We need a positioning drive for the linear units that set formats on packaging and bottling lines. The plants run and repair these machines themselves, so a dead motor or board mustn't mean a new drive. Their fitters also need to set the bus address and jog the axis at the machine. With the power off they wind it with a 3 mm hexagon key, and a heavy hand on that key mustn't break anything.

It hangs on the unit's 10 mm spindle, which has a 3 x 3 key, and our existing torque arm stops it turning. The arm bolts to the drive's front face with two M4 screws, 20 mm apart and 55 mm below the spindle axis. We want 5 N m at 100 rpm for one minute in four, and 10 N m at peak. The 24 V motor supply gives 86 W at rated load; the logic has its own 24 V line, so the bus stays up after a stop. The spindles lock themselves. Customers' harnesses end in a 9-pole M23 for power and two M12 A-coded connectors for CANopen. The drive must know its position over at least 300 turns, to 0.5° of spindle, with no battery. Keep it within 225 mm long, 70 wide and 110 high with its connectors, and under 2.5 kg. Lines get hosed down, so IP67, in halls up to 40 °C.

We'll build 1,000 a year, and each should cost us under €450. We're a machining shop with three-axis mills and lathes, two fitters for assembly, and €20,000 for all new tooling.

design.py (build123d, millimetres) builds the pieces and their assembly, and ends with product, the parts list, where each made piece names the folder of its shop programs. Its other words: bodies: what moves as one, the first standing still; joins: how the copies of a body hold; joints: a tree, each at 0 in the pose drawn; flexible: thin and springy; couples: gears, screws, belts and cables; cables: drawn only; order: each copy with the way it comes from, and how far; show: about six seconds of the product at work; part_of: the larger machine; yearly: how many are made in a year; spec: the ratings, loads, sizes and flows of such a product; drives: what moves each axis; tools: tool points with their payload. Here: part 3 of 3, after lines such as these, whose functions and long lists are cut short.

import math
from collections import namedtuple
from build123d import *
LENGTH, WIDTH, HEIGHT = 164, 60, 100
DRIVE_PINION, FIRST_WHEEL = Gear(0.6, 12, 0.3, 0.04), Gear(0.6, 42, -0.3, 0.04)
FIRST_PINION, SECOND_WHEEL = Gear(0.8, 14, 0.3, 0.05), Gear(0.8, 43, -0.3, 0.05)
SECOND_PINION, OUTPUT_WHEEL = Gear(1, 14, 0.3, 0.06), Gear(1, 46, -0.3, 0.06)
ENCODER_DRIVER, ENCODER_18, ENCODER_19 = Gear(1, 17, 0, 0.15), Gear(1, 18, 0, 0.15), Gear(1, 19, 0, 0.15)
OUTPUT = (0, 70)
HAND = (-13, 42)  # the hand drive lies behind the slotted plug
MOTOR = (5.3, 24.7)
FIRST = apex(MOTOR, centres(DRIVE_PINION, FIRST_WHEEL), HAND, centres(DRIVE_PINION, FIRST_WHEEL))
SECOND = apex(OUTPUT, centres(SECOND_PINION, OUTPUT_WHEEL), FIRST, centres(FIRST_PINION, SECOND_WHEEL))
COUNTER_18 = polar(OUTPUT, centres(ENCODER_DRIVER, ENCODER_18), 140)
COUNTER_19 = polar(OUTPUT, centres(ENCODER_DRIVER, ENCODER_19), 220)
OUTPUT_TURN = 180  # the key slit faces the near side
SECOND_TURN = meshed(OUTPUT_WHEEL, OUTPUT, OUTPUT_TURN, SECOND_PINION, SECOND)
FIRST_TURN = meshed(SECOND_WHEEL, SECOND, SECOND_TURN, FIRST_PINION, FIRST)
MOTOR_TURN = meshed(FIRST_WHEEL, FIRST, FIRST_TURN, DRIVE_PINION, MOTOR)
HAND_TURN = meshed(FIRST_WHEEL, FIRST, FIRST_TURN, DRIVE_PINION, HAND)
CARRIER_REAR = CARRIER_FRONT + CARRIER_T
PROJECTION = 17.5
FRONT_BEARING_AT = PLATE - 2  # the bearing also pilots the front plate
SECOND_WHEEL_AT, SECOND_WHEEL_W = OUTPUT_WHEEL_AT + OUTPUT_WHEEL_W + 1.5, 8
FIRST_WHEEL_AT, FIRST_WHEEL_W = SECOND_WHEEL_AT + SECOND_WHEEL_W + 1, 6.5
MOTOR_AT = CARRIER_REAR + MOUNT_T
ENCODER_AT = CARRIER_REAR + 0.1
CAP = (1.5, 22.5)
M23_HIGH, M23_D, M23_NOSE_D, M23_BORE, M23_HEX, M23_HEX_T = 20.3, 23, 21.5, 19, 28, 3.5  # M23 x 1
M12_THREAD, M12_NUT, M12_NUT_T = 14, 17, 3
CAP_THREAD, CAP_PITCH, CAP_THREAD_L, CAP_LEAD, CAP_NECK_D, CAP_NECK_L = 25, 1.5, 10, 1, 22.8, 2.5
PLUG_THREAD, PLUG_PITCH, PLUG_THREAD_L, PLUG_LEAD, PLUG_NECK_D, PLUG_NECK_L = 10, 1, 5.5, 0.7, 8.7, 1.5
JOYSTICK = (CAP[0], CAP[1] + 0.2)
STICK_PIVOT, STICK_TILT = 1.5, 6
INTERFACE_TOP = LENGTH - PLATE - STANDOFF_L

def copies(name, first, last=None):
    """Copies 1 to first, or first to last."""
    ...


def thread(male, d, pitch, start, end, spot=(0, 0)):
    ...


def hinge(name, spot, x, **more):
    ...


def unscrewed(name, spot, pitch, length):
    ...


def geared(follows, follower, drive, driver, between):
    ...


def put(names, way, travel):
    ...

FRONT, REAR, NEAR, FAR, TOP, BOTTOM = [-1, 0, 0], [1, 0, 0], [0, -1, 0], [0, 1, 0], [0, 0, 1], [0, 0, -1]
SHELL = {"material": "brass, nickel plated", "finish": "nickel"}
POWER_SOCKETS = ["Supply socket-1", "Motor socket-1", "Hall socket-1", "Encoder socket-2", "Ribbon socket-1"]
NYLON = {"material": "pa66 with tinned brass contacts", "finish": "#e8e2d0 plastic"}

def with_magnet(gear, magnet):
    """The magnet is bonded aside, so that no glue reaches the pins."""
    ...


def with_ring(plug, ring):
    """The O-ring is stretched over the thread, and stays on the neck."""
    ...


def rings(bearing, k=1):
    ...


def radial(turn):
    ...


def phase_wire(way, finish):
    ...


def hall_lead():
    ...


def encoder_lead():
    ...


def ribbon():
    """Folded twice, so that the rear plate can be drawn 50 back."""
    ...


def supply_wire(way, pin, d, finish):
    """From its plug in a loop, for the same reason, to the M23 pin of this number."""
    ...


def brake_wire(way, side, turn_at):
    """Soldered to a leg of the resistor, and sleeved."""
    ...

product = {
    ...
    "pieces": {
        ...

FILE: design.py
        "Ribbon plug": {"bought": "latching plug JST GHR-10V with crimp contacts, 10 ways, 1 A", **NYLON, "grams": 0.27},
        "Bus connector nut": {"bought": "panel nut M14x1, 17 across flats", **SHELL, "grams": 2.4, "threads": [thread(False, M12_THREAD, 1, 0, M12_NUT_T)]},
    },
    "bodies": {
        "housing": ["Housing tube-1"],
        "output": ["Output shaft-1", "Collar cap-1", "Collar base-1", *copies("Collar screw", 2), "Output wheel-1", "Output key-1", "Wheel circlip-1", "Bearing circlip-1",
                   "Front bearing inner-1", "Rear bearing inner-1", "Encoder driver-1", "Magnet-1"],
        "second shaft": ["Second shaft-1", "Second wheel-1", "Second key-1", *copies("Second bearing inner", 2)],
        "first shaft": ["First shaft-1", "First wheel-1", "First key-1", *copies("Small bearing inner", 2)],
        "rotor": ["Motor rotor-1", "Drive pinion-1", "Cross pin-1"],
        "hand drive": ["Hand spindle-1", "Tolerance ring-1", "Key socket-1", "Drive pinion-2", "Cross pin-2", "Small bearing inner-3"],
        "counter 18": ["Encoder wheel 18-1", "Magnet-2"],
        "counter 19": ["Encoder wheel 19-1", "Magnet-3"],
        "cap": ["Service cap-1", "Cap O-ring-1"],
        "plug": ["Slotted plug-1", "Plug O-ring-1"],
        "jog": ["Joystick stick-1"],
    },
    "joins": [
        ["Shaft seal case-1", "Front plate-1", "press"],
        ["Front bearing outer-1", "Gear case-1", "press"],
        ["Front bearing inner-1", "Output shaft-1", "press"],
        ["Rear bearing inner-1", "Output shaft-1", "press"],
        ["Small bearing outer-3", "Gear carrier-1", "press"],
        *[[f"Small bearing inner-{k}", shaft, "press"] for k, shaft in enumerate(["First shaft-1"] * 2 + ["Hand spindle-1"], 1)],
        *[[ring, "Second shaft-1", "press"] for ring in copies("Second bearing inner", 2)],
        ["Hand bush-1", "Rear plate-1", "press"],
        ["Second wheel-1", "Second shaft-1", "press"],
        ["First wheel-1", "First shaft-1", "press"],
        ["Cross pin-1", "Motor rotor-1", "press"],
        ["Cross pin-2", "Hand spindle-1", "press"],
        *[[f"Cross pin-{k}", f"Drive pinion-{k}", "press"] for k in (1, 2)],
        ["Drive pinion-1", "Motor rotor-1", "glue"],  # retaining compound fills the play, so that the shank can't rock
        ["Drive pinion-2", "Hand spindle-1", "glue"],
        *[["Tolerance ring-1", other, "press"] for other in ("Hand spindle-1", "Key socket-1")],  # a grip that slips under overload
        ["Encoder driver-1", "Output shaft-1", "glue"],
        ["Magnet-1", "Encoder driver-1", "glue"],
        ["Magnet-2", "Encoder wheel 18-1", "glue"],
        ["Magnet-3", "Encoder wheel 19-1", "glue"],
        ["Collar cap-1", "Output shaft-1", "clamp"],
        ["Collar base-1", "Output shaft-1", "clamp"],
        *[[pin, "Gear carrier-1", "press"] for pin in copies("Dowel", 2) + copies("Encoder pin", 2)],
        *[[standoff, "Board bracket-1", "press"] for standoff in copies("Clinch standoff", 4)],
        ["Thermal pad-1", "Board bracket-1", "glue"],
        *[[pipe, "Rear plate-1", "glue"] for pipe in copies("Light pipe", 2)],
        *[[f"{unit} insert-1", f"{unit} shell-1", "press"] for unit in ("Power connector", "Bus out", "Bus in")],
        ["Power connector pins-1", "Power connector insert-1", "press"],
        *[[socket, "Power board-1", "solder"] for socket in POWER_SOCKETS],
        ["Encoder socket-1", "Encoder board-1", "solder"],
        ["Ribbon socket-2", "Interface board-1", "solder"],
        ["Joystick base-1", "Interface board-1", "solder"],
        *[[socket.replace("socket", "plug"), socket, "snap"] for socket in POWER_SOCKETS + ["Encoder socket-1", "Ribbon socket-2"]],
        ["Bus out contacts-1", "Interface board-1", "solder"],
        ["Bus in contacts-1", "Interface board-1", "solder"],
    ],
    "joints": [
        hinge("output", OUTPUT, FRONT_BEARING_AT),
        hinge("second shaft", SECOND, SECOND_WHEEL_AT),
        hinge("first shaft", FIRST, FIRST_WHEEL_AT),
        hinge("rotor", MOTOR, MOTOR_AT),
        hinge("hand drive", HAND, CARRIER_REAR),
        hinge("counter 18", COUNTER_18, ENCODER_AT),
        hinge("counter 19", COUNTER_19, ENCODER_AT),
        unscrewed("cap", CAP, CAP_PITCH, CAP_THREAD_L),
        unscrewed("plug", HAND, PLUG_PITCH, PLUG_THREAD_L),
        hinge("jog", JOYSTICK, INTERFACE_TOP + STICK_PIVOT, axis=TOP, range=[-STICK_TILT, STICK_TILT], after={"cap": 360 * CAP_THREAD_L / CAP_PITCH}),  # its own spring centres it
    ],
    "couples": [
        geared("second shaft", SECOND_PINION, "output", OUTPUT_WHEEL, ["Second shaft-1", "Output wheel-1"]),
        geared("first shaft", FIRST_PINION, "second shaft", SECOND_WHEEL, ["First shaft-1", "Second wheel-1"]),
        geared("rotor", DRIVE_PINION, "first shaft", FIRST_WHEEL, ["Drive pinion-1", "First wheel-1"]),
        geared("hand drive", DRIVE_PINION, "first shaft", FIRST_WHEEL, ["Drive pinion-2", "First wheel-1"]),
        geared("counter 18", ENCODER_18, "output", ENCODER_DRIVER, ["Encoder wheel 18-1", "Encoder driver-1"]),
        geared("counter 19", ENCODER_19, "output", ENCODER_DRIVER, ["Encoder wheel 19-1", "Encoder driver-1"]),
    ],
    # 0.18 N m x 35.3 x 80% = 5.1 N m at 3.6 A, and 10.6 at the limit of 7.5 A.
    # Duty is 25% at the rated torque, one minute in four: a mean loss of 10 W warms the housing by 14 K, and the motor by 10 K more.
    # The controller derates by I2t and by the thermistors in the winding and beside the bridges.
    "drives": [{"joint": "output", "by": ["Motor stator-1", "Motor rotor-1"], "rated": 5, "peak": 10, "speed": 600, "brake": False}],
    "tools": [{"on": "Output shaft-1", "at": [-PROJECTION, *OUTPUT], "payload_kg": 2}],  # in use the clamp carries the drive's own mass

    # Rails, from an outside supply of 24 to 30 V with its own fuses:
    #   power 24 V, 3.6 A rated and 7.5 A at most: M23 pin 6, red wire 1.25 mm2, supply plug, three half bridges on the power board
    #   logic 24 V, 0.4 A at most: M23 pin 1, orange wire 0.5 mm2, supply plug; on the power board, behind a diode and 10 ohms, it gives 12 V 25 mA and 3.3 V 0.6 A
    #   ground of both: M23 pin 8, black wire 1.25 mm2; functional earth: the M4 stud
    #   bus side 5 V, 0.2 A at most: an isolating converter on the interface board; the bus has a ground of its own
    # Motor: the half bridges, through three wires of 0.75 mm2. Its Hall sensors (12 V, timer) and thermistor: the six-core lead.
    # Brake resistor: the chopper on the power board, through two brown wires of 0.5 mm2 in the supply plug. It closes at 32 V and takes
    #   2.7 A, 85 W, against 77 W of braking at the current limit; lowering the rated load gives it 33 W, and 92 K over the bracket's foot.
    # Encoder: 3.3 V and SPI, through the eight-core lead. CAN, USB, switches, joystick and LEDs: the ten-core ribbon.
    # There is no holding brake or fan. The machine's stop button cuts the power rail outside; the logic rail, and the chopper with it, stays on.
    "cables": [
        supply_wire(-2, 1, 1.7, "orange rubber"),
        brake_wire(-1, 1, 76.5),
        brake_wire(0, -1, 74.5),
        supply_wire(1, 6, 2.2, "red rubber"),
        supply_wire(2, 8, 2.2, "black rubber"),
        phase_wire(-1, "yellow rubber"),
        phase_wire(0, "green rubber"),
        phase_wire(1, "blue rubber"),
        hall_lead(),
        encoder_lead(),
        ribbon(),
    ],
    # The collar screws have a nylon patch; all other screws, the standoffs and the M23 shell go in with medium thread locker
    "order": [
        {"put": ["Gear carrier-1"]},
        put(copies("Dowel", 2) + copies("Encoder pin", 2), FRONT, 20),
        put("Wave washer-1", FRONT, 15),
        put(rings("Rear"), FRONT, 15),
        {"group": "first shaft", "steps": [
            {"put": ["First shaft-1"]},
            put("First key-1", radial(FIRST_TURN), 8),
            put("First wheel-1", REAR, 15),
            put(rings("Small", 2), REAR, 12)]},  # pressed on by its inner ring; the outer ring then slides into the carrier
        put("@first shaft", FRONT, 50),
        {"group": "second shaft", "steps": [
            {"put": ["Second shaft-1"]},
            put("Second key-1", radial(SECOND_TURN), 8),
            put("Second wheel-1", REAR, 25),
            put(rings("Second", 2), REAR, 12)]},
        put("@second shaft", FRONT, 50),
        {"group": "output shaft", "steps": [
            {"put": ["Output shaft-1"]},
            put("Output key-1", radial(OUTPUT_TURN), 10),
            put("Output wheel-1", REAR, 50),
            put("Wheel circlip-1", REAR, 40)]},
        put("@output shaft", FRONT, 60),  # the inner ring stands on a sleeve, through the open hole behind it
        # The gears are greased for life with 15 g of synthetic gear grease, NLGI 1; the case's rim takes a film of flange sealant
        put("Gear case-1", FRONT, 70),
        put(copies("Tie screw", 4), REAR, 20),
        # Each shaft's rear end stands on an anvil pin, through the carrier, while its front bearing is pressed on: no force crosses the balls
        put(rings("Small"), FRONT, 10),
        put(rings("Second"), FRONT, 10),
        put(rings("Front"), FRONT, 40),
        put("Bearing circlip-1", FRONT, 30),
        {"group": "front plate", "steps": [
            {"put": ["Front plate-1"]},
            put(["Housing seal-1", *copies("Face screw O-ring", 4)], REAR, 8)]},
        put("@front plate", FRONT, 30),
        put(copies("Face screw", 4), FRONT, 20),
        put(["Shaft seal case-1", "Shaft seal lip-1"], FRONT, 26),
        {"group": "hand drive", "steps": [
            {"put": ["Hand spindle-1"]},
            put(rings("Small", 3), FRONT, 12),
            put("Drive pinion-2", FRONT, 12),
            put("Cross pin-2", radial(HAND_TURN), 10)]},
        put("@hand drive", REAR, 25),  # pressed in by a sleeve on the outer ring
        {"group": "motor", "steps": [
            {"put": ["Motor stator-1", "Motor rotor-1"]},
            put("Drive pinion-1", FRONT, 12),
            put("Cross pin-1", radial(MOTOR_TURN), 10),
            put("Motor flange-1", FRONT, 25),
            put(copies("Motor screw", 4), FRONT, 15)]},
        put("@motor", REAR, 120),
        put(copies("Flange screw", 2), REAR, 15),
        put("Tolerance ring-1", REAR, 10),
        put("Key socket-1", REAR, 12),
        *with_magnet("Encoder driver-1", "Magnet-1"),
        *with_magnet("Encoder wheel 18-1", "Magnet-2"),
        *with_magnet("Encoder wheel 19-1", "Magnet-3"),
        put("Encoder bridge-1", REAR, 12),
        {"group": "encoder board", "steps": [
            {"put": ["Encoder board-1"]},
            put("Encoder socket-1", REAR, 5)]},
        put("@encoder board", REAR, 10),
        put(copies("Encoder screw", 3), REAR, 20),
        put("Spindle guard-1", REAR, 100),
        put(copies("Flange screw", 3, 4), REAR, 15),
        {"group": "bracket", "steps": [
            {"put": ["Board bracket-1"]},
            put(copies("Clinch standoff", 4), FAR, 8),
            put("Thermal pad-1", NEAR, 6)]},
        put("@bracket", FAR, 20),  # its foot, the resistor's tab and the motor's flange lie on heat-sink paste
        {"put": ["Brake resistor-1"], "path": [[4, 0, 0], [0, 0, 50]]},
        put(copies("Bracket screw", 2), REAR, 12),
        {"group": "power board", "steps": [
            {"put": ["Power board-1"]},
            put(POWER_SOCKETS, NEAR, 6)]},
        {"put": ["@power board"], "path": [[0, -4, 0], [0, 0, 50]]},
        put(copies("Board screw", 4), NEAR, 8),
        put("Encoder plug-1", REAR, 8),
        put(["Supply plug-1", "Motor plug-1", "Hall plug-1", "Encoder plug-2", "Ribbon plug-1"], NEAR, 12),
        put("Housing tube-1", REAR, 155),  # the ribbon and the supply wires then hang out of its rear end
        put(copies("Corner screw", 4), FRONT, 20),
        {"group": "rear plate", "steps": [
            {"put": ["Rear plate-1"]},
            put(["Hand bush-1", *copies("Standoff", 4)], FRONT, 10),
            put(copies("Light pipe", 2), REAR, 18),
            put("Power connector O-ring-1", REAR, 5),
            put(["Power connector shell-1", "Power connector mating ring-1"], REAR, 15),
            put(copies("Bus connector O-ring", 2), FRONT, 10),
            put(["Bus out shell-1", "Bus out insert-1", "Bus out contacts-1"], FRONT, 30),
            put(["Bus in shell-1", "Bus in insert-1", "Bus in contacts-1"], FRONT, 30),
            put(copies("Bus connector nut", 2), REAR, 20),
            {"group": "interface board", "steps": [
                {"put": ["Interface board-1"]},
                put("Ribbon socket-2", FRONT, 5),
                put(["Joystick base-1", "Joystick stick-1"], REAR, 5)]},
            put("@interface board", FRONT, 15),
            put(copies("Board screw", 5, 8), FRONT, 10),
            put("Housing seal-2", FRONT, 20),
            # With the plate held 50 behind the tube, the two leads are plugged straight in, in the open
            put(["Power connector insert-1", "Power connector pins-1"], FRONT, 35),
            put("Ribbon plug-2", FRONT, 8)]},
        put("@rear plate", REAR, 25),
        put(copies("Corner screw", 5, 8), REAR, 20),
        put("Earth stud-1", REAR, 10),
        *[put(name, REAR, 16) for name in ("Earth washer-1", "Earth nut-1", "Earth washer-2", "Earth washer-3", "Earth nut-2")],
        *with_ring("Service cap-1", "Cap O-ring-1"),
        *with_ring("Slotted plug-1", "Plug O-ring-1"),
        put("Collar base-1", BOTTOM, 20),
        put("Collar cap-1", TOP, 20),
        put(copies("Collar screw", 2), TOP, 30),
    ],
    "show": [
        {"move": {"output": 720}, "seconds": 2},
        {"move": {"output": 810}, "seconds": 1},
        {"move": {"output": -90}, "seconds": 2.5},
        {"move": {"output": 0}, "seconds": 1},
    ],
    "spec": {"size": [PROJECTION + LENGTH + M23_HIGH, WIDTH, HEIGHT], "grams": 2000, "volts": 24, "watts": 86, "ip": 67,
             "loads": [{"joint": "output", "newton_metres": 10}]},  # the torque at the current limit
}
